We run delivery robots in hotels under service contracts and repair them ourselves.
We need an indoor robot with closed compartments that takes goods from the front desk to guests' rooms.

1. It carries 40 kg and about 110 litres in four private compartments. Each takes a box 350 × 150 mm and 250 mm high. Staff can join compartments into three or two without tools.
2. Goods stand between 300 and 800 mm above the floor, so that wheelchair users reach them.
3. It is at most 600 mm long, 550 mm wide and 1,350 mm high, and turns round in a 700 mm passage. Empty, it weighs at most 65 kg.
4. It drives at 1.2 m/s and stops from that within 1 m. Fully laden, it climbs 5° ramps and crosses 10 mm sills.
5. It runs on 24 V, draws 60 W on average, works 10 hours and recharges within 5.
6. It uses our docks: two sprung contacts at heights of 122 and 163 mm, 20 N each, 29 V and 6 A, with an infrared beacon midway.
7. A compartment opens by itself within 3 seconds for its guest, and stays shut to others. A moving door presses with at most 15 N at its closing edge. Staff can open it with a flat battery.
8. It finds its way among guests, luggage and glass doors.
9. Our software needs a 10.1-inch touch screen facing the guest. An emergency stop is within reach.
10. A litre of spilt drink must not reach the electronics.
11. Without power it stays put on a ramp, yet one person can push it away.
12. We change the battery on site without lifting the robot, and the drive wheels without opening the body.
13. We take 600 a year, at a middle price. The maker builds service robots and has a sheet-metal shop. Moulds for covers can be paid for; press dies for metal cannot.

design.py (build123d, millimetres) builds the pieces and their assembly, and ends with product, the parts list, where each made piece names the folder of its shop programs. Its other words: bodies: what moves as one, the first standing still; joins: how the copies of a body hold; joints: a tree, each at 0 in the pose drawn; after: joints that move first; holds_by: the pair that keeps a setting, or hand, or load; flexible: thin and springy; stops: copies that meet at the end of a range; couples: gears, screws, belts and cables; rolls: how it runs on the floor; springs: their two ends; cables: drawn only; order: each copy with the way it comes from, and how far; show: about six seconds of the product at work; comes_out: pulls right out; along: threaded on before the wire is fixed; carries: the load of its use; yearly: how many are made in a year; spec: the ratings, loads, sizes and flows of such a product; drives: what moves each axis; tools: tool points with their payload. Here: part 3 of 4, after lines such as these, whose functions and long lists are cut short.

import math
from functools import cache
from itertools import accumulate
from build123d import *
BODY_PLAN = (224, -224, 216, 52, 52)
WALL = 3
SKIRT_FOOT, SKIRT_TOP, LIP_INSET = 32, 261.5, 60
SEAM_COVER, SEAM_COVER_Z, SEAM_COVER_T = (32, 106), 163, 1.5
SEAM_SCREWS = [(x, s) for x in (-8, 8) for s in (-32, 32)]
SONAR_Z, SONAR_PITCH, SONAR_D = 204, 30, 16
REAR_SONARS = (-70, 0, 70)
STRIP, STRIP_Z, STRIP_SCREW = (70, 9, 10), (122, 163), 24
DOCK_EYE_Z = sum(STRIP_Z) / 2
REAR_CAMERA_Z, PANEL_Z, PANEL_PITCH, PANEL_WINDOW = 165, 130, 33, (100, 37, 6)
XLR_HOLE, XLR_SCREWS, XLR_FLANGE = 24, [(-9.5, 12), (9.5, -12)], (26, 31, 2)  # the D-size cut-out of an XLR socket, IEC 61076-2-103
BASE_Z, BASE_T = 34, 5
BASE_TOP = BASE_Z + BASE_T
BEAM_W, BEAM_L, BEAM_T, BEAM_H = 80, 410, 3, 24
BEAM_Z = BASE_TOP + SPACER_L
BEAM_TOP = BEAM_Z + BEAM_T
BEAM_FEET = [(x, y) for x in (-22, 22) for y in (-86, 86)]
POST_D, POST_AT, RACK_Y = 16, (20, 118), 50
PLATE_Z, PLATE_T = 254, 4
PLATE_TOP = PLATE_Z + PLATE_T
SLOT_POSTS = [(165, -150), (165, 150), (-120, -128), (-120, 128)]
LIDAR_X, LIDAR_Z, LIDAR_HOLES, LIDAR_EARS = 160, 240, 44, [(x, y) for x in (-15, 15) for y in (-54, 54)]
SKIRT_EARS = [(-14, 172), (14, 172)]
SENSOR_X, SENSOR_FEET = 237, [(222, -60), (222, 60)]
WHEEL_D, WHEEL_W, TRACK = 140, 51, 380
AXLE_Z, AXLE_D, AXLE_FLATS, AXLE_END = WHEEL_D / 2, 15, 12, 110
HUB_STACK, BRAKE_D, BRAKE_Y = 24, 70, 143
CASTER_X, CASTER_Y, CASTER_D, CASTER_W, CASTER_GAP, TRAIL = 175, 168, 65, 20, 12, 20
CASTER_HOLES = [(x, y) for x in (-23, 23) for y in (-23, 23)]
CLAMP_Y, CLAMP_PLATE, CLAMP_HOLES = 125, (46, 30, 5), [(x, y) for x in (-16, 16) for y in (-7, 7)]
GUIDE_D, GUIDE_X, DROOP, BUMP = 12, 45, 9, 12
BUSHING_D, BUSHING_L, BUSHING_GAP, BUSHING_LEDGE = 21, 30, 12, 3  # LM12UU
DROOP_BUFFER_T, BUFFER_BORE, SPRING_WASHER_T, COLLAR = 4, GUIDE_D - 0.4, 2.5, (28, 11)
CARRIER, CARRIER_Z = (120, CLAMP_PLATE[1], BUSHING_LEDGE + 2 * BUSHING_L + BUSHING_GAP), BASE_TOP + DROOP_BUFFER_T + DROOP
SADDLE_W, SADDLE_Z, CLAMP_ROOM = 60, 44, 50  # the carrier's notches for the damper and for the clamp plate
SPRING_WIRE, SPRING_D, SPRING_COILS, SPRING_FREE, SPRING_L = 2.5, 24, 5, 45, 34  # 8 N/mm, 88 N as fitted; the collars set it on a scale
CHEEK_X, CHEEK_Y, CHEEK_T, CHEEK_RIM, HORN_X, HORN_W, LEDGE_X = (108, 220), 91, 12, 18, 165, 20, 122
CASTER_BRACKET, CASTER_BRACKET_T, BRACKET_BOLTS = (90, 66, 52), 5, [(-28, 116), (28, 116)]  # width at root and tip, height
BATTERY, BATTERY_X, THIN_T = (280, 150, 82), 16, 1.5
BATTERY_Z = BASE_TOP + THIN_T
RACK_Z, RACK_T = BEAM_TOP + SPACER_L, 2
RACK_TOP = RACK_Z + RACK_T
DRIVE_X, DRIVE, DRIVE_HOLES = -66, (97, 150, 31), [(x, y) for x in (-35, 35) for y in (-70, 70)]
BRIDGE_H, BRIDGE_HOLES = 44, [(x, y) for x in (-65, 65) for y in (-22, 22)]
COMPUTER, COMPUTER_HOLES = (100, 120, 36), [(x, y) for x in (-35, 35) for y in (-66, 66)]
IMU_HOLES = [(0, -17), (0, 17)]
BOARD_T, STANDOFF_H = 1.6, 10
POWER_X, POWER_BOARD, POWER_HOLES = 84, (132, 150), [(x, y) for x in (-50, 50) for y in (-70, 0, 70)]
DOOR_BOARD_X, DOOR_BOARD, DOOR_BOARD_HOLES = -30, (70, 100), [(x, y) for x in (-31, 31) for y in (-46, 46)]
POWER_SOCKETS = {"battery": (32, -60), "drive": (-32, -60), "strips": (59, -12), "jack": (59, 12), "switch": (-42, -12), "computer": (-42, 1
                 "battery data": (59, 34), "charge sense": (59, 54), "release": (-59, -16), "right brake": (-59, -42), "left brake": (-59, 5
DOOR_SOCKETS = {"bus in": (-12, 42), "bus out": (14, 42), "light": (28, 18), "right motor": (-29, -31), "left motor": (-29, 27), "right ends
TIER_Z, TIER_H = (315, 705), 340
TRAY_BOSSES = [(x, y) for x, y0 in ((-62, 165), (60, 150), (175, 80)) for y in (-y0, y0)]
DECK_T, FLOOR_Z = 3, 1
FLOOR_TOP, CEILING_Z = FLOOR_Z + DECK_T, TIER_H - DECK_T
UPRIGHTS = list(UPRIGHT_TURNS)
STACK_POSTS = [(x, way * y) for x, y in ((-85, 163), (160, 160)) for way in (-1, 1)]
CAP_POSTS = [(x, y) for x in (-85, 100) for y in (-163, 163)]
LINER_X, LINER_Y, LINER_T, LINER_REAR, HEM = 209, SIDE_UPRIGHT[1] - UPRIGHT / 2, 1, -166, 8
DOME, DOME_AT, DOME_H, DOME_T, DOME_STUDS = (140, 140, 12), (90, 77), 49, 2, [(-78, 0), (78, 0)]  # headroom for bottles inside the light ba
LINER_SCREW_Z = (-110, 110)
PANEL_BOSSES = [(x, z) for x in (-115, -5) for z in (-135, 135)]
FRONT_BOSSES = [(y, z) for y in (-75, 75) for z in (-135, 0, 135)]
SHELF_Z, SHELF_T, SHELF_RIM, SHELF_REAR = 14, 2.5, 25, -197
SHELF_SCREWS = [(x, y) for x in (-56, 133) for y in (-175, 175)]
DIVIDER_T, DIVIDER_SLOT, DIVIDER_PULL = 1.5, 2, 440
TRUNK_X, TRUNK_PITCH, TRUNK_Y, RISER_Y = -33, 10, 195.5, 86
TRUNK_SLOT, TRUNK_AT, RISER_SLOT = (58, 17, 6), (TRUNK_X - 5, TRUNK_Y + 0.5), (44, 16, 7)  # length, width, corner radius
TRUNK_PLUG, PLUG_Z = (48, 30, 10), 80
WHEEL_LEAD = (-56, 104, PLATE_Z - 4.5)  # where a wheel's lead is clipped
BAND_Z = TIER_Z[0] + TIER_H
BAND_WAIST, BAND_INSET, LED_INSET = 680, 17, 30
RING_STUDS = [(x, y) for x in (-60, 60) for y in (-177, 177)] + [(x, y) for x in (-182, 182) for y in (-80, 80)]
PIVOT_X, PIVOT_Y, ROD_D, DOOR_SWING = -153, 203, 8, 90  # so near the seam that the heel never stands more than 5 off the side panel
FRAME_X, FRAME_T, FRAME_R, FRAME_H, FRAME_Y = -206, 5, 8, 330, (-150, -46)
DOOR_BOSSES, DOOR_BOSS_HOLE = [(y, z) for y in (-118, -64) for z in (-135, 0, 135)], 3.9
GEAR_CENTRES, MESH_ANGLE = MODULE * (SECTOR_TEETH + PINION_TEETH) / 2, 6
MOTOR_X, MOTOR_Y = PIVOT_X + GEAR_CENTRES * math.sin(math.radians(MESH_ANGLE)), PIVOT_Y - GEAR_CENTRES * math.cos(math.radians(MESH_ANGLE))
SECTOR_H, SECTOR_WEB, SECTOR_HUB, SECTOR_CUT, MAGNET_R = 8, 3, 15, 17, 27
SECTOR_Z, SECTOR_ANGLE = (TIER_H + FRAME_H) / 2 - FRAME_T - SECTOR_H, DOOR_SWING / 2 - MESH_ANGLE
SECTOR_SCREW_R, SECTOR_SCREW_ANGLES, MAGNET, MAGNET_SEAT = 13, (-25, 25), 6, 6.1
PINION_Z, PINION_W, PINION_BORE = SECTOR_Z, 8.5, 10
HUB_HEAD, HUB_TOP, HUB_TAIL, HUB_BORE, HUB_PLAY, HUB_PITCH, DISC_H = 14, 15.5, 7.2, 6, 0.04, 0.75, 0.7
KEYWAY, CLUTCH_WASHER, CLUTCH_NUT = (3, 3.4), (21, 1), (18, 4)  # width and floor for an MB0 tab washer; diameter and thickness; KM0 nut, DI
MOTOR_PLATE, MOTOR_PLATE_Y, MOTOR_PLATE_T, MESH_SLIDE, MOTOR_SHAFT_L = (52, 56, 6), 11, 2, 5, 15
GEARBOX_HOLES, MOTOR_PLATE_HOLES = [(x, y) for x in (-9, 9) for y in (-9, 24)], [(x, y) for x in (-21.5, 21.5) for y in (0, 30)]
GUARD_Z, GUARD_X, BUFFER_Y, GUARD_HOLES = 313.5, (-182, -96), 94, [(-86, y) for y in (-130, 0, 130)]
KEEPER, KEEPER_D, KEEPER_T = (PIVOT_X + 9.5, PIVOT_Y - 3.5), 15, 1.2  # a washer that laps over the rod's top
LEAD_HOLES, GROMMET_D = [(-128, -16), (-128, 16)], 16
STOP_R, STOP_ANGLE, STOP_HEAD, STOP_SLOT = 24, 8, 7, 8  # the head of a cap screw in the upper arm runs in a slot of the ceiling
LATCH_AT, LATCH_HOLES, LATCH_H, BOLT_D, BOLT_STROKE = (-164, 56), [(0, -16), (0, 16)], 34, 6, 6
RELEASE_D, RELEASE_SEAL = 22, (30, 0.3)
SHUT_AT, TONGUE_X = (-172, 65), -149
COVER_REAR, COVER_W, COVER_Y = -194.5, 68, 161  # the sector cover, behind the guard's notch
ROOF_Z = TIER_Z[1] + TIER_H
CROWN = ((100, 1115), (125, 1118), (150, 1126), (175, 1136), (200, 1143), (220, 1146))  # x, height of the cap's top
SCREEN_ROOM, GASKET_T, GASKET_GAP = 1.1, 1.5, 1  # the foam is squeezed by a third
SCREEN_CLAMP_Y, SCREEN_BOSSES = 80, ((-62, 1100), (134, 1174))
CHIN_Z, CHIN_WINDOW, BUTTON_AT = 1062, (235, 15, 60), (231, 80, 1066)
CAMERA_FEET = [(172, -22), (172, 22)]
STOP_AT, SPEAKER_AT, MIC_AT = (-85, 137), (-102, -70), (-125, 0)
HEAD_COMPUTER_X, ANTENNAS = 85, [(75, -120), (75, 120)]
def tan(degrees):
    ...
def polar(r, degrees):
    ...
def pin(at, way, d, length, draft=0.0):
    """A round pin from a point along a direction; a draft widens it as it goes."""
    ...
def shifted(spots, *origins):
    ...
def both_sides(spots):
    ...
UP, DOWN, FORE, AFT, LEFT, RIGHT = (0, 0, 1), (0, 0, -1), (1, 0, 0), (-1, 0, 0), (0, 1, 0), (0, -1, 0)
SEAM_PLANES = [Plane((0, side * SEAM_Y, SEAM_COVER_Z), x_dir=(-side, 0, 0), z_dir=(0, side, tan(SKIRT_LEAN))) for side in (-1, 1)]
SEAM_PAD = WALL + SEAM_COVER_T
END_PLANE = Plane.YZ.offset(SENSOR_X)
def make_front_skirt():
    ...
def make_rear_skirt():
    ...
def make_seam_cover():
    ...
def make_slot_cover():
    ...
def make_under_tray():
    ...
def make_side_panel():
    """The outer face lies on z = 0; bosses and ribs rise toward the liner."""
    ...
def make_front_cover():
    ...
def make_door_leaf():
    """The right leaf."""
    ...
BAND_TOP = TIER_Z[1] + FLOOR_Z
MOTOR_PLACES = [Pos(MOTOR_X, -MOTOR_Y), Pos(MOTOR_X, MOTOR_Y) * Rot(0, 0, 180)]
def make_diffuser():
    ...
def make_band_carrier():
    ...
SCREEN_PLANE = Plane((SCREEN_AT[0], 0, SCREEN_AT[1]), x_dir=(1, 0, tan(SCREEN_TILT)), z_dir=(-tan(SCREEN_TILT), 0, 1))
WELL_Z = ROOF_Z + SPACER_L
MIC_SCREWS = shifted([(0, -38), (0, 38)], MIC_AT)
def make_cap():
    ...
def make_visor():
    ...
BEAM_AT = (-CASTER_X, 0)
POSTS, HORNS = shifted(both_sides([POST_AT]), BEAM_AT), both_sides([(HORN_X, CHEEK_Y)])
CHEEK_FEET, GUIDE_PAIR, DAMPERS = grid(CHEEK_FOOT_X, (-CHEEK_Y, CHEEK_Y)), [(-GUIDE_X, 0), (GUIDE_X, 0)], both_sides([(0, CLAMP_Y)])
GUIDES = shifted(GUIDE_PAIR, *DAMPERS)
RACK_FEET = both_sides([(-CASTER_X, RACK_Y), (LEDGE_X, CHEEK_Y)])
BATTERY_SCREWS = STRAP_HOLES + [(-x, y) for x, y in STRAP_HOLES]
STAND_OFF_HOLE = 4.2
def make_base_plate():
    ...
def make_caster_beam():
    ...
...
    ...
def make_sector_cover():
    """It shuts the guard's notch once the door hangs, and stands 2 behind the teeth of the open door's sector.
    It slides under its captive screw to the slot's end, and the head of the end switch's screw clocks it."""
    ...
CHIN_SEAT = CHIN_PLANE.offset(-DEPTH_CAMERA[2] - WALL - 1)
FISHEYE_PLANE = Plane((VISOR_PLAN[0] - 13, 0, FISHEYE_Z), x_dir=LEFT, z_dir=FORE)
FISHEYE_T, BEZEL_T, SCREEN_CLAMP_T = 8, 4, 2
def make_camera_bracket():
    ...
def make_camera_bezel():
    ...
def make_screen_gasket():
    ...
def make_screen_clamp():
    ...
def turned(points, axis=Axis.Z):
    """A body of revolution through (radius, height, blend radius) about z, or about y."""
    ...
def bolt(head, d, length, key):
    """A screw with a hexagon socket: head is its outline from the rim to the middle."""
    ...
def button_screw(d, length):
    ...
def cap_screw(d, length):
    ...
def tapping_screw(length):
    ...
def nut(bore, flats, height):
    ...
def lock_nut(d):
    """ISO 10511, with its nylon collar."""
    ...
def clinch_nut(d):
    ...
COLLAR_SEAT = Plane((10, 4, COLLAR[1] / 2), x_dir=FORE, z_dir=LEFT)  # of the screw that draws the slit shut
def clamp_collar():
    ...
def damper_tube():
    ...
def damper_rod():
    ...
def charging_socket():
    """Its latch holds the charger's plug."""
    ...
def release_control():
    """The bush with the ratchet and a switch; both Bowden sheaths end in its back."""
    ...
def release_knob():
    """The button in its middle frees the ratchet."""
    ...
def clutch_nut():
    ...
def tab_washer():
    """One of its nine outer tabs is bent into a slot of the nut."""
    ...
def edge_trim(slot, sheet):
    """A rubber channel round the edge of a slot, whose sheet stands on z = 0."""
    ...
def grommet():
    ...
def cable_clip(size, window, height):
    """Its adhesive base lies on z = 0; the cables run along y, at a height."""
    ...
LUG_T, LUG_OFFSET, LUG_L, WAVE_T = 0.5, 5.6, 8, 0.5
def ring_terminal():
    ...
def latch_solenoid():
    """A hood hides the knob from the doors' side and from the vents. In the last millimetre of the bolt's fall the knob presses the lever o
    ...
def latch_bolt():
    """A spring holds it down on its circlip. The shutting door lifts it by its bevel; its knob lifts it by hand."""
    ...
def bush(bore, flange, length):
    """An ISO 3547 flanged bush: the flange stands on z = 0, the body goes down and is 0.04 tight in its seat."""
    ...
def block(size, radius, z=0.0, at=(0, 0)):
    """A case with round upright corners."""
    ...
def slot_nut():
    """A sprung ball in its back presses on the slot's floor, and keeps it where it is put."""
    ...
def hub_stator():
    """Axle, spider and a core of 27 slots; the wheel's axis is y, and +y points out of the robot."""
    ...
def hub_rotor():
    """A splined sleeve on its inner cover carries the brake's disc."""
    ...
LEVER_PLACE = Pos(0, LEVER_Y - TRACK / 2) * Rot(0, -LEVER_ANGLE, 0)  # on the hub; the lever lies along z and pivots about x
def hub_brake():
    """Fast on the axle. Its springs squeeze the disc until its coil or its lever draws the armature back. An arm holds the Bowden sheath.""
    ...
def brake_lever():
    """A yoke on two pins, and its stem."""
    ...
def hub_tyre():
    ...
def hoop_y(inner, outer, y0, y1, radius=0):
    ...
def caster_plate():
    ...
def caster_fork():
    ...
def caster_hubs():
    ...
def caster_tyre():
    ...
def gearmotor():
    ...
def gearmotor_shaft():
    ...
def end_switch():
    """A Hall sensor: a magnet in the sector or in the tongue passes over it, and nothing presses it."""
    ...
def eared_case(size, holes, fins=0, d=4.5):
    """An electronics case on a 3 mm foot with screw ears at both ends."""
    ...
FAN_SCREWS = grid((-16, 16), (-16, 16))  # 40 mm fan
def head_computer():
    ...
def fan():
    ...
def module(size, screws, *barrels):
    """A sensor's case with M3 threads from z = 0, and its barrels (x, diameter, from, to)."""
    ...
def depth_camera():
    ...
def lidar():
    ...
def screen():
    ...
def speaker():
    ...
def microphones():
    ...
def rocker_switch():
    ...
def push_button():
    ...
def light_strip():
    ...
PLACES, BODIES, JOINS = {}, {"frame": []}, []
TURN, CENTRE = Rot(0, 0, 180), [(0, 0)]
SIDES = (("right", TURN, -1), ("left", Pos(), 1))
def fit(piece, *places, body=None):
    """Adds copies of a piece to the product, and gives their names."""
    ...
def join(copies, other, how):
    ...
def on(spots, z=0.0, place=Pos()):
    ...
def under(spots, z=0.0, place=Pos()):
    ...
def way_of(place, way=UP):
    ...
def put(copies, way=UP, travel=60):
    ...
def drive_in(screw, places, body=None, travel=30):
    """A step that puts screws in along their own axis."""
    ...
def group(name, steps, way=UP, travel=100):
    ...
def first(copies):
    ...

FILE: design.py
def set_in(piece, places, sheet, how="press", body=None, way=UP):
    """A step that presses or snaps inserts into a sheet, along their own axis."""
    return put(join(fit(piece, *places, body=body), sheet, how), way_of(places[0], way), 15)


def screw_on(piece, places, body=None):
    return drive_in(piece, places, body, 12)


def caster(name, at, top):
    """A caster under a sheet whose upper face is given. Its wheels are turned toward the robot's middle."""
    at = at * (TURN if at.position.X > 0 else Pos())
    axle = at * Pos(TRAIL, 0, CASTER_D / 2)
    unit = fit("Caster plate", at) + fit("Caster fork", at, body=f"{name} fork") + fit("Caster hubs", axle, body=f"{name} wheel")
    unit += fit("Caster tyre", *on([(0, s * (CASTER_GAP + CASTER_W) / 2) for s in (-1, 1)], 0, axle), body=f"{name} wheel")
    steps = [put(unit, DOWN), drive_in("Screw M6x16", on(CASTER_HOLES, top, at))]
    for row in (-1, 1):
        nuts = under([(u, v) for u, v in CASTER_HOLES if u * row > 0], BEAM_Z - 4, at)
        steps += [{"put": fit("Lock nut M6", *nuts), "path": [[0, 0, -10], way_of(at, (40 * row, 0, 0))]}]
    return steps


def caster_beam():
    beam = Pos(*BEAM_AT, BEAM_Z)
    steps = [first(fit("Caster beam", beam))]
    for side, _, way in SIDES:
        steps += caster(f"rear {side} caster", Pos(-CASTER_X, way * CASTER_Y), BEAM_TOP)
    steps += [put(fit("Chassis post", *on(POSTS, BEAM_TOP)) + fit("Spacer", *on(both_sides([(0, RACK_Y)]), BEAM_T, beam))),
              drive_in("Screw M6x14", under(both_sides([POST_AT, (0, RACK_Y)]), 0, beam))]
    return [*group("rear beam", steps), drive_in("Screw M6x14", on(BEAM_FEET, BEAM_T, beam))]


def front_caster(side, turn, way):
    """A cheek with its bracket and caster is lowered onto the base plate."""
    bracket = Pos(CASTER_X, 0) * turn
    return group(f"{side} cheek", [
        first(fit("Cheek", Plane.XZ.offset(-way * CHEEK_Y - CHEEK_T / 2).location)), put(fit("Caster bracket", bracket), (0, way, 0)),
        drive_in("Screw M8x16", under(BRACKET_BOLTS, -CHEEK_FACE - CASTER_BRACKET_T, bracket * Plane.XZ.location)),
        *caster(f"front {side} caster", Pos(CASTER_X, way * CASTER_Y), BEAM_Z + CASTER_BRACKET_T)], UP, 150)


SPRING_Z = CARRIER_Z + CARRIER[2] + SPRING_WASHER_T


def suspension(side, turn):
    """A carrier on its two posts, with springs, buffers and damper, is built aside. The posts' screws are tightened with the carrier on them."""
    foot, rides = turn * Pos(0, CLAMP_Y), f"{side} carrier"
    carrier, posts = fit("Wheel carrier", foot * Pos(0, 0, CARRIER_Z), body=rides), fit("Guide post", *on(GUIDE_PAIR, BASE_TOP, foot))
    lower, sleeve, upper, washer = (on(GUIDE_PAIR, z, foot) for z in accumulate((CARRIER_Z + BUSHING_LEDGE, BUSHING_L, BUSHING_GAP, BUSHING_L)))
    on_posts = lambda piece, z, how: [join(fit(piece, place), [post], how)[0] for place, post in zip(on(GUIDE_PAIR, z, foot), posts)]
    damper = foot * Pos(0, 0, CARRIER_Z + SADDLE_Z)
    return group(f"{side} suspension", [
        first(carrier),
        put(join(fit("Ball bushing", *lower, body=rides), carrier, "press"), UP, 80), put(fit("Bushing spacer", *sleeve, body=rides)),
        put(join(fit("Ball bushing", *upper, body=rides), carrier, "press")), put(posts, UP, 100),
        put(on_posts("Droop buffer", BASE_TOP, "press"), DOWN, 20), put(fit("Spring washer", *washer, body=rides), UP, 140),
        put(fit("Wheel spring", *on(GUIDE_PAIR, SPRING_Z, foot)), UP, 140), put(on_posts("Bump buffer", SPRING_Z + BUMP, "press"), UP, 140),
        put(on_posts("Spring collar", SPRING_Z + SPRING_L, "clamp"), UP, 110), drive_in("Cap screw M4x12", [place * COLLAR_SEAT.location for place in on(GUIDE_PAIR, SPRING_Z + SPRING_L, foot)]),
        put(fit("Damper tube", damper) + fit("Damper rod", damper, body=rides))], UP, 150)


def drive_wheel(side, turn):
    """It goes in from below, through the base plate's window, and comes out of the built robot the same way."""
    hub, clamp, rides, wheel = turn * Pos(0, TRACK / 2, AXLE_Z), turn * Pos(0, CLAMP_Y, AXLE_Z - AXLE_FLATS / 2 - CLAMP_PLATE[2]), f"{side} carrier", f"{side} wheel"
    unit = fit("Hub stator", hub, body=rides) + fit("Hub winding", hub, hub * TURN, body=rides) + fit("Hub encoder", hub, body=rides) + fit("Hub brake", hub, body=rides)
    unit += fit("Hub rotor", hub, body=wheel) + fit("Hub magnets", hub, body=wheel) + fit("Hub tyre", hub, body=wheel) + fit("Brake disc", hub, body=wheel)
    unit += fit("Hub bearing", *on([(0, -HUB_STACK / 2 - 12), (0, HUB_STACK / 2 + 1)], 0, hub), body=wheel) + fit("Brake lever", hub * LEVER_PLACE, body=f"{side} brake lever")
    return [put(unit, DOWN, 120), put(fit("Clamp plate", clamp, body=rides), DOWN), drive_in("Cap screw M5x16", under(CLAMP_HOLES, 0, clamp), rides, 60)]


def running_gear():
    steps = [step for side, turn, way in SIDES for step in front_caster(side, turn, way) + suspension(side, turn)]
    return steps + [drive_in("Screw M6x14", under(CHEEK_FEET + GUIDES, BASE_Z))]


def sonars(face, ys):
    """Pairs of transducers behind a sensor bracket, whose outer face is given."""
    spots = [(y, SONAR_Z) for y in ys]
    return [put(fit("Sonar pair", *under(spots, -SENSOR_T, face)), way_of(face, DOWN), 20), drive_in("Screw M3x8", on(shifted(SONAR_SCREWS, *spots), 0, face))]


def skirt_bracket(side, turn, plane):
    bracket = fit("Skirt bracket", turn)
    return group(f"{side} skirt bracket", [first(bracket), set_in("Clinch nut M3", under(SEAM_SCREWS, -SEAM_PAD - 2, plane.location), bracket)], DOWN)

def battery_pack():
    """With the front skirt, its sensor bracket and the front strap off, the battery slides out forward, while the robot stands on its wheels."""
    foot = Pos(BATTERY_X, 0, BATTERY_Z)
    steps = [put(fit("Battery tray", Pos(BATTERY_X, 0, BASE_TOP))), put(fit("Battery", foot), FORE, 330)]
    for end, place in (("rear", foot * TURN), ("front", foot)):
        strap = fit("Battery strap", place)
        pads = [join(fit("Battery pad", place * pad), strap, "glue") for pad in (Pos(STRAP_X - 16, 0, STRAP_H) * Rot(180, 0, 0), Pos(STRAP_X, 0, STRAP_H / 2) * Rot(0, -90, 0))]
        steps += [{"group": f"{end} strap", "steps": [first(strap), put(pads[0], DOWN, 20), put(pads[1], way_of(place, AFT), 40)]},
                  {"put": [f"@{end} strap"], "path": [way_of(place, (3, 0, 3)), [0, 0, 80]]}]
    return steps + [drive_in("Screw M4x8", on(BATTERY_SCREWS, THIN_T, foot))]


def chassis():
    front, rear = END_PLANE.location, TURN * END_PLANE.location
    feet, socket_screws = shifted(BEAM_FEET, BEAM_AT), shifted(XLR_SCREWS, (PANEL_PITCH, PANEL_Z))
    steps = [first(fit("Base plate", Pos(0, 0, BASE_Z))), *battery_pack(),
             put(fit("Spacer", *on(feet, BASE_TOP))), drive_in("Screw M6x14", under(feet, BASE_Z)), *caster_beam(), *running_gear()]
    drive, board = Pos(DRIVE_X, 0, RACK_TOP), Pos(POWER_X, 0, RACK_Z + STANDOFF_H)
    steps += group("rack", [
        first(rack := fit("Electronics rack", Pos(0, 0, RACK_Z))),
        set_in("Standoff", on(POWER_HOLES, -STANDOFF_H, board), rack, way=DOWN),
        set_in("Clinch nut M4", under(DRIVE_HOLES + BRIDGE_HOLES, -RACK_T, drive), rack),
        put(fit("Power board", board)), drive_in("Screw M3x6", on(POWER_HOLES, BOARD_T, board)),
        put(fit("Servo drive", drive)), drive_in("Screw M4x8", on(DRIVE_HOLES, 3, drive)),
        *group("bridge", [first(bridge := fit("Computer bridge", drive)), set_in("Clinch nut M4", under(COMPUTER_HOLES, BRIDGE_H - RACK_T, drive), bridge)]),
        drive_in("Screw M4x6", on(BRIDGE_HOLES, RACK_T, drive)),
        put(fit("Motion computer", drive * Pos(0, 0, BRIDGE_H))), drive_in("Screw M4x8", on(COMPUTER_HOLES, BRIDGE_H + 3, drive))], UP, 130)
    steps += [drive_in("Screw M6x14", on(RACK_FEET, RACK_TOP))]
    steps += group("front sensors", [
        first(fit("Front sensor bracket", Pos())), *sonars(front, (0,)),
        put(fit("Contact carrier", *on([(0, DOCK_EYE_Z)], 0, front)), FORE),
        put(fit("Dock eye", *under([(0, DOCK_EYE_Z)], -SENSOR_T, front)), AFT, 20),
        drive_in("Screw M3x14", on(EYE_SCREWS, CARRIER_PLATE_T, front)),
        put(fit("Charging strip", *on([(0, z) for z in STRIP_Z], CARRIER_PLATE_T, front)), FORE),
        drive_in("Screw M3x10", under(STRIP_SCREWS, 0, front), travel=15),
        put(fit("Ring terminal", *under(STRIP_LUGS, CARRIER_PLATE_T, front)), AFT, 15), put(fit("Wave washer", *under(STRIP_LUGS, CARRIER_PLATE_T - LUG_T, front)), AFT, 15),
        drive_in("Screw M3x6", under(STRIP_LUGS, CARRIER_PLATE_T - LUG_T - WAVE_T, front), travel=15)], UP, 230)
    steps += group("rear sensors", [
        first(bracket := fit("Rear sensor bracket", TURN)), *sonars(rear, REAR_SONARS),
        put(fit("Depth camera", *on([(0, REAR_CAMERA_Z)], 0, rear)), AFT),
        drive_in("Screw M3x8", under(shifted(CAMERA_SCREWS, (0, REAR_CAMERA_Z)), -SENSOR_T, rear)),
        put(join(fit("Power switch", *on([(-PANEL_PITCH, PANEL_Z)], 0, rear)), bracket, "snap") + fit("Charging socket", *on([(PANEL_PITCH, PANEL_Z)], 0, rear)), AFT),
        drive_in("Screw M3x10", on(socket_screws, XLR_FLANGE[2], rear)), screw_on("Lock nut M3", under(socket_screws, -SENSOR_T, rear)),
        put(fit("Release control", *on([(0, PANEL_Z)], 0, rear)) + fit("Release knob", *on([(0, PANEL_Z)], 0, rear), body="release knob"), AFT),
        drive_in("Button nut", under([(0, PANEL_Z)], -SENSOR_T, rear))], AFT, 80)
    steps += [drive_in("Screw M4x6", on(SENSOR_FEET, BASE_TOP + SENSOR_T) + on(SENSOR_FEET, BASE_TOP + SENSOR_T, TURN))]
    lidar_at = Pos(LIDAR_X, 0, LIDAR_Z)
    clips = [place * Rot(0, 0, 90) for place in under(both_sides([WHEEL_LEAD[:2]]), PLATE_Z)]
    top = [first(plate := fit("Top plate", Pos(0, 0, PLATE_Z))),
           set_in("Clinch nut M4", on(shifted(LIDAR_EARS, (LIDAR_X, 0)) + both_sides(SKIRT_EARS), PLATE_TOP), plate), set_in("Clinch nut M3", on(IMU_HOLES, PLATE_TOP), plate),
           set_in("Riser edge trim", [Pos(TRUNK_X, RISER_Y, PLATE_Z)], plate, "snap"), put(join(fit("Lead clip", *clips), plate, "glue"), DOWN),
           put(fit("Slot post", *on(SLOT_POSTS, PLATE_TOP))), drive_in("Screw M8x16", under(SLOT_POSTS, PLATE_Z)),
           put(fit("Inertial unit", *under([(0, 0)], PLATE_Z)), DOWN), drive_in("Screw M3x10", under(IMU_HOLES, PLATE_Z - 3)),
           *[step for (side, turn, _), plane in zip(SIDES, SEAM_PLANES) for step in skirt_bracket(side, turn, plane)],
           drive_in("Screw M4x8", under(both_sides(SKIRT_EARS), PLATE_Z - 2)),
           *group("lidar", [first(fit("Lidar cradle", lidar_at)), put(fit("Lidar", lidar_at)), drive_in("Screw M3x8", under(LIDAR_SCREWS, -2, lidar_at))], DOWN),
           drive_in("Screw M4x8", under(LIDAR_EARS, LIDAR_DROP - 2, lidar_at))]
    steps += [*group("top plate", top, UP, 150), drive_in("Screw M6x14", on(POSTS + HORNS + GUIDES + DAMPERS, PLATE_TOP)),
              *[step for side, turn, _ in SIDES for step in drive_wheel(side, turn)],
              put(nose := fit("Front skirt", Pos()), FORE, 280), put(tail := fit("Rear skirt", TURN), AFT, 280)]
    for plane in SEAM_PLANES:  # the seam covers are held by adhesive tape, and peel off for service
        recess = plane.offset(-SEAM_COVER_T).location
        steps += [drive_in("Countersunk screw M3x8", on(SEAM_SCREWS, 0, recess)), put(join(join(fit("Seam cover", recess), nose, "glue"), tail, "glue"), way_of(recess), 20)]
    return steps + [put(join(join(fit("Slot cover", Pos(0, 0, SKIRT_TOP)), nose, "rests"), tail, "rests"), UP, 70)]


def door(name, foot, flip, way):
    """One door: its leaf, frame, bushes and sector slide in from the rear, and the sector cover with them; then the rod, the stop screw, the gearmotor and the latch go in from above.
    The cover's screw is tightened last, with the door swung open."""
    middle, pivot = foot * Pos(0, 0, TIER_H / 2) * flip, [(PIVOT_X, way * PIVOT_Y)]
    sector = foot * Pos(*pivot[0], SECTOR_Z) * Rot(0, 0, -way * SECTOR_ANGLE)
    frame, wheel = fit("Door frame", middle, body=name), fit("Sector", sector, body=name)
    steps = group(name, [
        first(frame),
        set_in("Hinge bush", under(pivot, (TIER_H - FRAME_H) / 2, foot), frame, body=name),
        set_in("Hinge bush", on(pivot, (TIER_H + FRAME_H) / 2, foot), frame, body=name),
        *group(f"{name} sector", [first(wheel), put(fit("Magnet", sector * Pos(MAGNET_R, 0, SECTOR_H - MAGNET - 0.2), body=name), UP, 15)], DOWN, 20),
        drive_in("Screw M3x8", under(SECTOR_SCREWS, SECTOR_H - SECTOR_WEB, sector), name),
        put(join(fit("Magnet", foot * Pos(SHUT_AT[0], way * SHUT_AT[1], SECTOR_Z + SECTOR_H), body=name), frame, "glue"), UP, 15),
        put(fit("Door leaf", middle, body=name), AFT),
        drive_in("Tapping screw", on(DOOR_BOSSES, FRAME_X + FRAME_T, middle * Plane.YZ.location), name)], AFT, 140)
    steps[-1]["put"] += fit("Sector cover", foot * Pos(0, way * COVER_Y))
    keeper, (u, v) = [(KEEPER[0], way * KEEPER[1])], polar(STOP_R, STOP_ANGLE)
    steps += [put(fit("Hinge rod", *on(pivot, FLOOR_TOP, foot)), UP, 350), drive_in("Cap screw M4x6", on(shifted(pivot, (u, -way * v)), (TIER_H + FRAME_H) / 2, foot), name),
              put(fit("Keeper washer", *on(keeper, TIER_H, foot))), screw_on("Lock nut M4", on(keeper, TIER_H + KEEPER_T, foot))]
    plate, mesh = foot * Pos(0, 0, TIER_H) * MOTOR_PLACES[way > 0], Rot(0, 0, way * MESH_ANGLE)
    motor, pinion, spins = plate * Pos(0, 0, MOTOR_PLATE_T), plate * Pos(0, 0, PINION_Z - TIER_H) * mesh, f"{name} pinion"
    washer, spring, tabs = (pinion * Pos(0, 0, -z) for z in accumulate((CLUTCH_WASHER[1], DISC_H, CLUTCH_WASHER[1])))
    latch = foot * Pos(LATCH_AT[0], way * LATCH_AT[1], TIER_H)
    return steps + [{"group": f"{name} motor", "steps": [
        first(fit("Motor plate", plate)),
        put(fit("Door motor", motor) + fit("Door motor shaft", motor * mesh, body=spins)), drive_in("Screw M3x8", under(GEARBOX_HOLES, 0, plate)),
        *group(f"{name} clutch", [first(fit("Clutch hub", pinion, body=spins)), put(fit("Pinion", pinion, body=spins), DOWN, 20),
                                  *[put(fit(piece, place, body=spins), DOWN, 20) for piece, place in (("Clutch washer", washer), ("Disc spring", spring), ("Tab washer", tabs))],
                                  screw_on("Clutch nut", under(CENTRE, 0, tabs), spins)], DOWN, 30),
        drive_in("Set screw M3x4", [pinion * Pos(6.5, 0, SET_SCREW_Z) * Rot(0, 90, 0)], spins)]},
        {"put": [f"@{name} motor"], "path": [[0, -MESH_SLIDE * way, 0], [0, 0, 100]]},  # lowered beside the sector, and slid into mesh
        screw_on("Lock nut M4", on(MOTOR_PLATE_HOLES, MOTOR_PLATE_T, plate)),
        put(fit("Latch solenoid", latch) + fit("Latch bolt", latch, body=f"{name} latch")), screw_on("Lock nut M4", on(LATCH_HOLES, 2, latch))]


def tier(name, z, lowest):
    foot = Pos(0, 0, z)
    middle = foot * Pos(0, 0, TIER_H / 2)
    bottom = [first(sheet := fit("Floor deck" if lowest else "Middle deck", foot * Pos(0, 0, FLOOR_Z))),
              set_in("Clinch nut M4", under(SHELF_SCREWS, FLOOR_Z, foot), sheet), set_in("Deck edge trim", on([TRUNK_AT], FLOOR_Z, foot), sheet, "snap"),
              put(fit("Upright", *[foot * Pos(0, 0, FLOOR_TOP) * place for place in UPRIGHT_PLACES])), drive_in("Screw M5x12", under(UPRIGHTS, FLOOR_Z, foot))]
    if lowest:
        bottom += [put(fit("Under tray", Pos()), DOWN), drive_in("Tapping screw", on(TRAY_BOSSES, FLOOR_TOP, foot))]
    else:
        bottom += [put(join(fit("Release seal", *on(both_sides([LATCH_AT]), FLOOR_TOP, foot)), sheet, "glue"))]
    steps = group(f"{name} floor", bottom) + [drive_in("Screw M8x16", on(SLOT_POSTS, FLOOR_TOP, foot)) if lowest else drive_in("Screw M6x14", on(STACK_POSTS, FLOOR_TOP, foot))]
    for height in LINER_SCREW_Z:
        steps += [put(fit("Slot nut", *[middle * Pos(0, 0, height) * place for place in UPRIGHT_PLACES]), UP, 300)]
    flips = (Pos(), Rot(180, 0, 0))
    for (_, _, way), flip in zip(SIDES, flips):
        wall = middle * flip * Rot(-90, 0, 0)
        steps += [put(liner := fit("Liner", middle * flip), UP, 340), *[drive_in("Screw M4x6", on(LINER_SCREWS, 0, middle * flip * seat)) for seat in LINER_SEATS]]
        if way > 0:
            holders = fit("Trunk clip", *under([(TRUNK_AT[0], 50)], -LINER_Y, wall)) + fit("Trunk plug", *under([(TRUNK_AT[0], PLUG_Z - TIER_H / 2)], -LINER_Y, wall))
            steps += [put(join(holders, liner, "glue"), LEFT)]
        steps += [put(fit("Side panel", wall * Pos(0, 0, -BODY_PLAN[2])), way_of(wall, DOWN)),
                  drive_in("Tapping screw", on(PANEL_BOSSES, LINER_T - LINER_Y, wall))]
    steps += [put(fit("Front cover", middle), FORE, 80), drive_in("Short tapping screw", under(FRONT_BOSSES, LINER_X - LINER_T, middle * Plane.YZ.location)),
              put(tray := fit("Shelf", foot * Pos(0, 0, FLOOR_TOP)), UP, TIER_H), drive_in("Screw M4x8", on(SHELF_SCREWS, FLOOR_TOP + SHELF_T, foot), travel=60),
              put(join(fit("Gap plate", foot), tray, "rests"), UP, TIER_H)]
    board = foot * Pos(DOOR_BOARD_X, 0, CEILING_Z + STANDOFF_H)
    shut, opened = ([foot * Pos(x, way * y, z) * turn * TURN for _, turn, way in SIDES] for (x, y), z in ((SHUT_AT, GUARD_Z - THIN_T + STANDOFF_H), (OPEN_AT, GUARD_Z)))
    posts, dome_studs = (STACK_POSTS, shifted(DOME_STUDS, *DOMES)) if lowest else (CAP_POSTS, [])
    guard = fit("Gear guard", foot)
    buffers = under(both_sides([(0, BUFFER_Y)]), 0, foot * Pos(GUARD_X[0], 0, CEILING_Z - 6) * Rot(0, -90, 0))
    steps += group(f"{name} ceiling", [
        first(ceiling := fit("Ceiling deck" if lowest else "Roof deck", foot * Pos(0, 0, CEILING_Z))),
        set_in("Standoff", on(DOOR_BOARD_HOLES, -STANDOFF_H, board), ceiling, way=DOWN), set_in("Stud M4x12", on(CEILING_STUDS + dome_studs, CEILING_Z, foot), ceiling, way=DOWN),
        set_in("Clinch nut M4", on(GUARD_HOLES, TIER_H, foot), ceiling), *([] if lowest else [set_in("Clinch nut M4", under(HEAD_NUTS, CEILING_Z, foot), ceiling)]),
        set_in("Deck edge trim", on([TRUNK_AT], CEILING_Z, foot), ceiling, "snap"), set_in("Grommet", on(LEAD_HOLES, CEILING_Z, foot), ceiling, "snap"),
        put(fit("Spacer", *on(posts, TIER_H, foot))), drive_in("Screw M6x14", under(posts, CEILING_Z, foot)),
        *([put(fit("Ceiling dome", *on(DOMES, TIER_H, foot))), screw_on("Lock nut M4", on(dome_studs, TIER_H + DOME_T, foot))] if lowest else []),
        put(fit("Door board", board)), drive_in("Screw M3x6", on(DOOR_BOARD_HOLES, BOARD_T, board)),
        *group(f"{name} guard", [first(guard), set_in("Standoff", on(SHUT_EARS, GUARD_Z - THIN_T, foot), guard, way=DOWN), set_in("Clinch nut M3", on(COVER_SCREWS, GUARD_Z, foot), guard),
                                 drive_in("Screw M3x6", under(COVER_SCREWS, COVER_Z, foot)),
                                 put(fit("End switch", *shut, *opened)), drive_in("Screw M3x8", [place * Pos(0, SWITCH_EAR, 2.5) for place in shut]),
                                 drive_in("Screw M3x8", [place * Pos(0, SWITCH_EAR, -THIN_T) * Rot(180, 0, 0) for place in opened]),
                                 screw_on("Lock nut M3", [place * Pos(0, SWITCH_EAR, 2.5) for place in opened]),
                                 put(join(fit("Door buffer", *buffers), guard, "glue"), AFT)], DOWN),
        drive_in("Screw M4x8", under(GUARD_HOLES, CEILING_Z - THIN_T, foot))])
    steps += [drive_in("Screw M5x12", on(UPRIGHTS, TIER_H, foot)), put(fit("Divider", foot, body=f"{name} divider"), AFT, DIVIDER_PULL)]
    for (side, _, way), flip in zip(SIDES, flips):
        steps += door(f"{name} {side} door", foot, flip, way)
    return steps


def light_band():
    carrier = fit("Band carrier", Pos())
    return [put(fit("Diffuser", Pos())),
            *group("band", [first(carrier), {"put": join(fit("Light strip", Pos()), carrier, "glue"), "in_place": "wound"}]),
            screw_on("Lock nut M4", on(RING_STUDS, BAND_Z + 2.5))]


def head():
    chin, eye, computer, crown = CHIN_SEAT.location, FISHEYE_PLANE.location, Pos(HEAD_COMPUTER_X, 0, ROOF_Z), CROWN[0][1]
    steps = group("visor", [first(fit("Visor", Pos())), drive_in("Wake button", under([BUTTON_AT[:2]], BUTTON_AT[2])), drive_in("Button nut", on([BUTTON_AT[:2]], BUTTON_AT[2] + 2.5))])
    steps += [screw_on("Lock nut M4", on(RING_STUDS, ROOF_Z + WALL)),
              {"group": "cameras", "steps": [
                  first(fit("Camera bracket", Pos())),
                  put(fit("Depth camera", chin), way_of(chin)), drive_in("Screw M3x8", under(CAMERA_SCREWS, -THIN_T, chin), travel=12),
                  put(fisheye := fit("Fisheye camera", eye), FORE), drive_in("Screw M3x8", under(CAMERA_SCREWS, -THIN_T, eye)),
                  put(join(fit("Camera bezel", eye * Pos(0, 0, FISHEYE_T)), fisheye, "glue"), FORE)]},
              {"put": ["@cameras"], "path": [[-10, 0, 0], [0, 0, 100]]}, drive_in("Screw M4x6", on(CAMERA_FEET, ROOF_Z + THIN_T)),
              put(fit("Head computer", computer) + fit("Speaker", Pos(*SPEAKER_AT, ROOF_Z)) + join(fit("Antenna", *on(ANTENNAS, ROOF_Z)), ["Roof deck-1"], "glue"), UP, 100),
              drive_in("Screw M4x8", on(COMPUTER_HOLES, 3, computer) + on(SPEAKER_SCREWS, ROOF_Z + 3)),
              put(fit("Fan", computer * Pos(0, 0, COMPUTER[2]))), drive_in("Screw M3x16", on(FAN_SCREWS, COMPUTER[2] + 10, computer))]
    clamp_screws = [place for x, z in SCREEN_BOSSES for place in under(both_sides([(x, SCREEN_CLAMP_Y)]), z - SCREEN_CLAMP_T)]
    return steps + group("cap", [
        first(cap := fit("Cap", Pos())),
        put(join(fit("Speaker membrane", *under([SPEAKER_AT], crown - WALL)), cap, "glue"), DOWN),
        put(gasket := join(fit("Screen gasket", SCREEN_PLANE.offset(-WALL - GASKET_T).location), cap, "glue"), DOWN, 130),
        put(join(fit("Screen", SCREEN_PLANE.location), gasket, "glue"), DOWN, 130),
        put(fit("Screen clamp", *on(both_sides([(0, SCREEN_CLAMP_Y)]))) + fit("Microphones", Pos(*MIC_AT, SCREEN_BOSSES[0][1])), DOWN, 110),
        drive_in("Tapping screw", clamp_screws + under(MIC_SCREWS, SCREEN_BOSSES[0][1] - 2)),
        drive_in("Stop button", on([STOP_AT], crown), travel=60), drive_in("Stop button nut", under([STOP_AT], crown - WALL), travel=60),
    ]) + [drive_in("Security screw", on(CAP_POSTS, WELL_Z + WALL))]


ORDER = chassis() + tier("lower", TIER_Z[0], True) + light_band() + tier("upper", TIER_Z[1], False) + head()


def copies(piece, shape):
    return [place * shape for place in PLACES[piece]]


if __name__ == "__main__":
    assembly = Compound(children=[
        *copies("Front skirt", make_front_skirt()),  # Front skirt
        *copies("Rear skirt", make_rear_skirt()),  # Rear skirt
        *copies("Seam cover", make_seam_cover()),  # Seam cover
        *copies("Slot cover", make_slot_cover()),  # Slot cover
        *copies("Under tray", make_under_tray()),  # Under tray
        *copies("Side panel", make_side_panel()),  # Side panel
        *copies("Front cover", make_front_cover()),  # Front cover
        *copies("Door leaf", make_door_leaf()),  # Door leaf
        *copies("Diffuser", make_diffuser()),  # Diffuser
        *copies("Band carrier", make_band_carrier()),  # Band carrier
        *copies("Cap", make_cap()),  # Cap
        *copies("Visor", make_visor()),  # Visor
        *copies("Base plate", make_base_plate()),  # Base plate
        *copies("Caster beam", make_caster_beam()),  # Caster beam
        *copies("Spacer", make_spacer()),  # Spacer
        *copies("Chassis post", make_chassis_post()),  # Chassis post
        *copies("Slot post", make_slot_post()),  # Slot post
        *copies("Top plate", make_top_plate()),  # Top plate
        *copies("Lidar cradle", make_lidar_cradle()),  # Lidar cradle
        *copies("Skirt bracket", make_skirt_bracket()),  # Skirt bracket
        *copies("Front sensor bracket", make_front_sensor_bracket()),  # Front sensor bracket
        *copies("Rear sensor bracket", make_rear_sensor_bracket()),  # Rear sensor bracket
        *copies("Contact carrier", make_contact_carrier()),  # Contact carrier
        *copies("Charging strip", make_charging_strip()),  # Charging strip
        *copies("Caster bracket", make_caster_bracket()),  # Caster bracket
        *copies("Guide post", make_guide_post()),  # Guide post
        *copies("Wheel spring", make_wheel_spring()),  # Wheel spring
        *copies("Cheek", make_cheek()),  # Cheek
        *copies("Wheel carrier", make_wheel_carrier()),  # Wheel carrier
        *copies("Clamp plate", make_clamp_plate()),  # Clamp plate
        *copies("Battery tray", make_battery_tray()),  # Battery tray
        *copies("Battery strap", make_battery_strap()),  # Battery strap
        *copies("Battery pad", make_battery_pad()),  # Battery pad
        *copies("Electronics rack", make_electronics_rack()),  # Electronics rack
        *copies("Computer bridge", make_computer_bridge()),  # Computer bridge
        *copies("Power board", make_power_board()),  # Power board
        *copies("Door board", make_door_board()),  # Door board
        *copies("Floor deck", make_floor_deck()),  # Floor deck
        *copies("Middle deck", make_middle_deck()),  # Middle deck
        *copies("Ceiling deck", make_ceiling_deck()),  # Ceiling deck
        *copies("Ceiling dome", make_ceiling_dome()),  # Ceiling dome
        *copies("Roof deck", make_roof_deck()),  # Roof deck
        *copies("Upright", make_upright()),  # Upright
        *copies("Liner", make_liner()),  # Liner
        *copies("Shelf", make_shelf()),  # Shelf
        *copies("Divider", make_divider()),  # Divider
        *copies("Gap plate", make_gap_plate()),  # Gap plate
        *copies("Door frame", make_door_frame()),  # Door frame
        *copies("Hinge rod", make_hinge_rod()),  # Hinge rod
        *copies("Sector", make_sector()),  # Sector
        *copies("Pinion", make_pinion()),  # Pinion
        *copies("Clutch hub", make_clutch_hub()),  # Clutch hub
        *copies("Clutch washer", make_clutch_washer()),  # Clutch washer
        *copies("Motor plate", make_motor_plate()),  # Motor plate
        *copies("Gear guard", make_gear_guard()),  # Gear guard
        *copies("Sector cover", make_sector_cover()),  # Sector cover
        *copies("Camera bracket", make_camera_bracket()),  # Camera bracket
        *copies("Camera bezel", make_camera_bezel()),  # Camera bezel
        *copies("Screen gasket", make_screen_gasket()),  # Screen gasket
        *copies("Screen clamp", make_screen_clamp()),  # Screen clamp
        *copies("Hub stator", hub_stator()),  # Hub stator
        *copies("Hub winding", hoop_y(33, 47, HUB_STACK / 2, HUB_STACK / 2 + 3.5, 1.5)),  # Hub winding
        *copies("Hub encoder", hoop_y(21, 30, 3, 5)),  # Hub encoder
        *copies("Hub rotor", hub_rotor()),  # Hub rotor
        *copies("Hub magnets", hoop_y(50, 53, -HUB_STACK / 2 - 1, HUB_STACK / 2 + 1)),  # Hub magnets
        *copies("Hub brake", hub_brake()),  # Hub brake
        *copies("Brake lever", brake_lever()),  # Brake lever
        *copies("Brake disc", hoop_y(13, 30, -WHEEL_W / 2 - 6, -WHEEL_W / 2 - 3.5)),  # Brake disc
        *copies("Hub tyre", hub_tyre()),  # Hub tyre
        *copies("Hub bearing", hoop_y(AXLE_D / 2 + 0.02, 16, 0, 9, 0.3)),  # Hub bearing
        *copies("Caster plate", caster_plate()),  # Caster plate
        *copies("Caster fork", caster_fork()),  # Caster fork
        *copies("Caster hubs", caster_hubs()),  # Caster hubs
        *copies("Caster tyre", caster_tyre()),  # Caster tyre
        *copies("Ball bushing", tube(BUSHING_D, GUIDE_D + 0.04, BUSHING_L)),  # Ball bushing
        *copies("Bushing spacer", tube(BUSHING_D - 0.5, GUIDE_HOLE, BUSHING_GAP)),  # Bushing spacer
        *copies("Hinge bush", bush(ROD_D, 15, 9)),  # Hinge bush
        *copies("Droop buffer", tube(24, BUFFER_BORE, DROOP_BUFFER_T)),  # Droop buffer
        *copies("Bump buffer", tube(18, BUFFER_BORE, SPRING_L - BUMP)),  # Bump buffer
        *copies("Spring washer", tube(24, 13, SPRING_WASHER_T)),  # Spring washer
        *copies("Spring collar", clamp_collar()),  # Spring collar
        *copies("Damper tube", damper_tube()),  # Damper tube
        *copies("Damper rod", damper_rod()),  # Damper rod
        *copies("Battery", block(BATTERY, 6)),  # Battery
        *copies("Servo drive", eared_case(DRIVE, DRIVE_HOLES, 9)),  # Servo drive
        *copies("Motion computer", eared_case(COMPUTER, COMPUTER_HOLES, 9)),  # Motion computer
        *copies("Inertial unit", eared_case((24, 22, 10), IMU_HOLES, d=3.4)),  # Inertial unit
        *copies("Lidar", lidar()),  # Lidar
        *copies("Sonar pair", module((50, 24, 8), SONAR_SCREWS, *[(side * SONAR_PITCH / 2, SONAR_D, -9.5, 0) for side in (-1, 1)])),  # Sonar pair
        *copies("Dock eye", module((54, 16, 8), shifted(EYE_SCREWS, (0, -DOCK_EYE_Z)), (0, 14, -12, 0))),  # Dock eye
        *copies("Depth camera", depth_camera()),  # Depth camera
        *copies("Fisheye camera", module((70, 22, FISHEYE_T), CAMERA_SCREWS, (0, 12, FISHEYE_T, FISHEYE_T + BEZEL_T + 0.5))),  # Fisheye camera
        *copies("Power switch", rocker_switch()),  # Power switch
        *copies("Charging socket", charging_socket()),  # Charging socket
        *copies("Door motor", gearmotor()),  # Door motor
        *copies("Door motor shaft", gearmotor_shaft()),  # Door motor shaft
        *copies("End switch", end_switch()),  # End switch
        *copies("Magnet", pin((0, 0, 0), UP, MAGNET, MAGNET)),  # Magnet
        *copies("Latch solenoid", latch_solenoid()),  # Latch solenoid

        *copies("Latch bolt", latch_bolt()),  # Latch bolt
        *copies("Release seal", pin((0, 0, 0), UP, *RELEASE_SEAL)),  # Release seal
        *copies("Disc spring", turned([(5.1, 0), (6.1, 0), (10, DISC_H - 0.5), (10, DISC_H), (9, DISC_H), (5.1, 0.5)])),  # Disc spring
        *copies("Tab washer", tab_washer()),  # Tab washer
        *copies("Clutch nut", clutch_nut()),  # Clutch nut
        *copies("Door buffer", turned([(0, -3), (4.2, -3), (5, 0), (0, 0)])),  # Door buffer
        *copies("Keeper washer", tube(KEEPER_D, 4.3, KEEPER_T)),  # Keeper washer
        *copies("Light strip", light_strip()),  # Light strip
        *copies("Head computer", head_computer()),  # Head computer
        *copies("Fan", fan()),  # Fan
        *copies("Speaker", speaker()),  # Speaker
        *copies("Speaker membrane", block((38, 56, 0.4), 4)),  # Speaker membrane
        *copies("Microphones", microphones()),  # Microphones
        *copies("Antenna", turned([(0, 0), (12, 0), (12, 3, 1), (6, 4), (6, 12), (5, 14), (4.5, 52, 3), (0, 52)])),  # Antenna
        *copies("Screen", screen()),  # Screen
        *copies("Stop button", turned([(0, -42), (10, -42), (10, -16), (11, -16), (11, 0), (14.5, 0), (14.5, 8, 1.5), (9, 8), (9, 13), (16, 13, 1), (16, 21, 4), (0, 24)])),  # Stop button
        *copies("Stop button nut", nut(22, 26, 5)),  # Stop button nut
        *copies("Wake button", push_button()),  # Wake button
        *copies("Release control", release_control()),  # Release control
        *copies("Release knob", release_knob()),  # Release knob
        *copies("Button nut", nut(12, 14, 3)),  # Button nut
        *copies("Grommet", grommet()),  # Grommet
        *copies("Deck edge trim", edge_trim(TRUNK_SLOT, DECK_T)),  # Deck edge trim
        *copies("Riser edge trim", edge_trim(RISER_SLOT, PLATE_T)),  # Riser edge trim
        *copies("Trunk clip", cable_clip((54, 14, 8), (48, 5.4), TRUNK_Y - LINER_Y)),  # Trunk clip
        *copies("Trunk plug", block(TRUNK_PLUG, 2)),  # Trunk plug
        *copies("Lead clip", cable_clip((14, 16, 10), (6.4, 6.4), PLATE_Z - WHEEL_LEAD[2])),  # Lead clip
        *copies("Ring terminal", ring_terminal()),  # Ring terminal
        *copies("Wave washer", tube(7, 3.2, WAVE_T)),  # Wave washer
        *copies("Clinch nut M3", clinch_nut(3)),  # Clinch nut M3
        *copies("Clinch nut M4", clinch_nut(4)),  # Clinch nut M4
        *copies("Stud M4x12", turned([(0, 0), (2, 0), (2, 11.5), (1.55, 12), (0, 12)])),  # Stud M4x12
        *copies("Lock nut M3", lock_nut(3)),  # Lock nut M3
        *copies("Lock nut M4", lock_nut(4)),  # Lock nut M4
        *copies("Lock nut M6", lock_nut(6)),  # Lock nut M6
        *copies("Cap screw M4x6", cap_screw(4, 6)),  # Cap screw M4x6
        *copies("Cap screw M4x12", cap_screw(4, 12)),  # Cap screw M4x12
        *copies("Slot nut", slot_nut()),  # Slot nut
        *copies("Standoff", tube(STAND_OFF_HOLE, 3, STANDOFF_H)),  # Standoff
        *copies("Tapping screw", tapping_screw(13)),  # Tapping screw
        *copies("Short tapping screw", tapping_screw(9.5)),  # Short tapping screw
        *copies("Security screw", button_screw(6, 14)),  # Security screw
        *copies("Cap screw M5x16", cap_screw(5, 16)),  # Cap screw M5x16
        *copies("Countersunk screw M3x8", bolt([(1.5, -1.86), (3.36, 0)], 3, 8, 2)),  # Countersunk screw M3x8
        *copies("Set screw M3x4", bolt([(1.5, -0.2), (1.3, 0)], 3, 4, 1.5)),  # Set screw M3x4
        *copies("Screw M3x6", button_screw(3, 6)),  # Screw M3x6
        *copies("Screw M3x8", button_screw(3, 8)),  # Screw M3x8
        *copies("Screw M3x10", button_screw(3, 10)),  # Screw M3x10
        *copies("Screw M3x14", button_screw(3, 14)),  # Screw M3x14
        *copies("Screw M3x16", button_screw(3, 16)),  # Screw M3x16
        *copies("Screw M4x6", button_screw(4, 6)),  # Screw M4x6
        *copies("Screw M4x8", button_screw(4, 8)),  # Screw M4x8
        *copies("Screw M5x12", button_screw(5, 12)),  # Screw M5x12
        *copies("Screw M6x14", button_screw(6, 14)),  # Screw M6x14
        *copies("Screw M6x16", button_screw(6, 16)),  # Screw M6x16
        *copies("Screw M8x16", button_screw(8, 16)),  # Screw M8x16
    ])


# ================================================================ harness
def lead(d, *corners, finish="black rubber", bodies=()):
    """A cable along straight runs, bent at 3.8 diameters; bodies names those that carry its first points."""
    spots, points = [Vector(*corner) for corner in corners], []
    ways = [(b - a).normalized() for a, b in zip(spots, spots[1:])]
    for at, a, b in zip(spots[1:], ways, ways[1:]):
        back = 3.8 * d * tan(a.get_angle(b) / 2)
        points += [(at - a * back, a), (at + b * back, b)]
    points = [(spots[0], ways[0]), *points, (spots[-1], ways[-1])]
    points = [p for p, q in zip(points, points[1:]) if (p[0] - q[0]).length > 1] + points[-1:]
    return {"d": d, "finish": finish, "through": [[bodies[k] if k < len(bodies) else "frame", [round(v, 2) for v in at], [round(v, 3) for v in way]] for k, (at, way) in enumerate(points)]}


def power_plug(name, height, dx=0.0):
    """From a socket of the power board straight up to a height."""
    x, y = POWER_SOCKETS[name]
    return [(POWER_X + x + dx, y, RACK_Z + STANDOFF_H + 9), (POWER_X + x + dx, y, height)]


def door_plug(name, foot, height, dy=0.0):
    """From a height over a tier's foot straight down into a socket of its door board."""
    x, y = DOOR_SOCKETS[name]
    return [(DOOR_BOARD_X + x, y + dy, foot + height), (DOOR_BOARD_X + x, y + dy, foot + CEILING_Z + STANDOFF_H + 7)]


def trunk(lane, start, top=None):
    """Out of the base, across under the floor, up behind the left side panel, and through the band's waist."""
    x = TRUNK_X + lane * TRUNK_PITCH
    run = [(x, RISER_Y, start), (x, RISER_Y, 299), (x, TRUNK_Y, 299), (x, TRUNK_Y, BAND_Z - 2), (x, 191, BAND_WAIST - 10)]
    return run + ([(x, 191, BAND_WAIST + 10), (x, TRUNK_Y, BAND_TOP + 1), (x, TRUNK_Y, top)] if top else [(x, 191, BAND_TOP - 7)])


def plugged(d, *corners, **words):
    """A trunk cable, in lengths that end in the plug of each tier that it climbs through."""
    runs = [[corners[0]]]
    for a, b in zip(corners, corners[1:]):
        for z in (foot + PLUG_Z for foot in TIER_Z):
            if a[1] == b[1] == TRUNK_Y and a[2] < z < b[2]:
                runs[-1].append((*a[:2], z - TRUNK_PLUG[1] / 2))
                runs.append([(*a[:2], z + TRUNK_PLUG[1] / 2)])
        runs[-1].append(b)
    return [lead(d, *run, **words) for run in runs]


def loop(out_x, back_x, y, z):
    """The turn of a service loop: the cap's leads are plugged in and pulled with the cap held 150 over its seat."""
    return [(out_x, y, z), (back_x, y, z)]


def tier_leads(foot):
    leads, motor_z, guard = [], foot + TIER_H + MOTOR_PLATE_T + 12.5, foot + GUARD_Z + 3
    for side, _, way in SIDES:
        y = DOOR_SOCKETS[f"{side} motor"][1]
        leads.append(lead(4, (MOTOR_X, way * (MOTOR_Y - 74.5), motor_z), (MOTOR_X, y, motor_z), (-105, y, foot + 376), *door_plug(f"{side} motor", foot, 376)))
        x, y = LATCH_AT
        leads.append(lead(2.5, (x, way * (y - 10), foot + 368), (x, way * 36, foot + 368), (x + 29, way * 40, foot + 384), *door_plug(f"{side} latch", foot, 384), finish="#b02018 rubber"))
        (hole_x, hole_y), raised, lane = LEAD_HOLES[1], guard + STANDOFF_H - THIN_T, GUARD_X[0] + 4.5
        shut = [(SHUT_AT[0] + 4, SHUT_AT[1], raised), (hole_x + 3, SHUT_AT[1], raised), (hole_x + 3, hole_y, raised), (hole_x + 3, hole_y, foot + 366)]
        opened = [(OPEN_AT[0] - 4, OPEN_AT[1], guard), (lane, OPEN_AT[1] - 8, guard), (lane, 40, guard), (hole_x - 3, hole_y, guard), (hole_x - 3, hole_y, foot + 371)]
        for run, out in ((shut, 1), (opened, -1)):
            leads.append(lead(2.5, *[(x, way * y, z) for x, y, z in run], *door_plug(f"{side} ends", foot, run[-1][2] - foot, 2 * out * way)))
    return leads
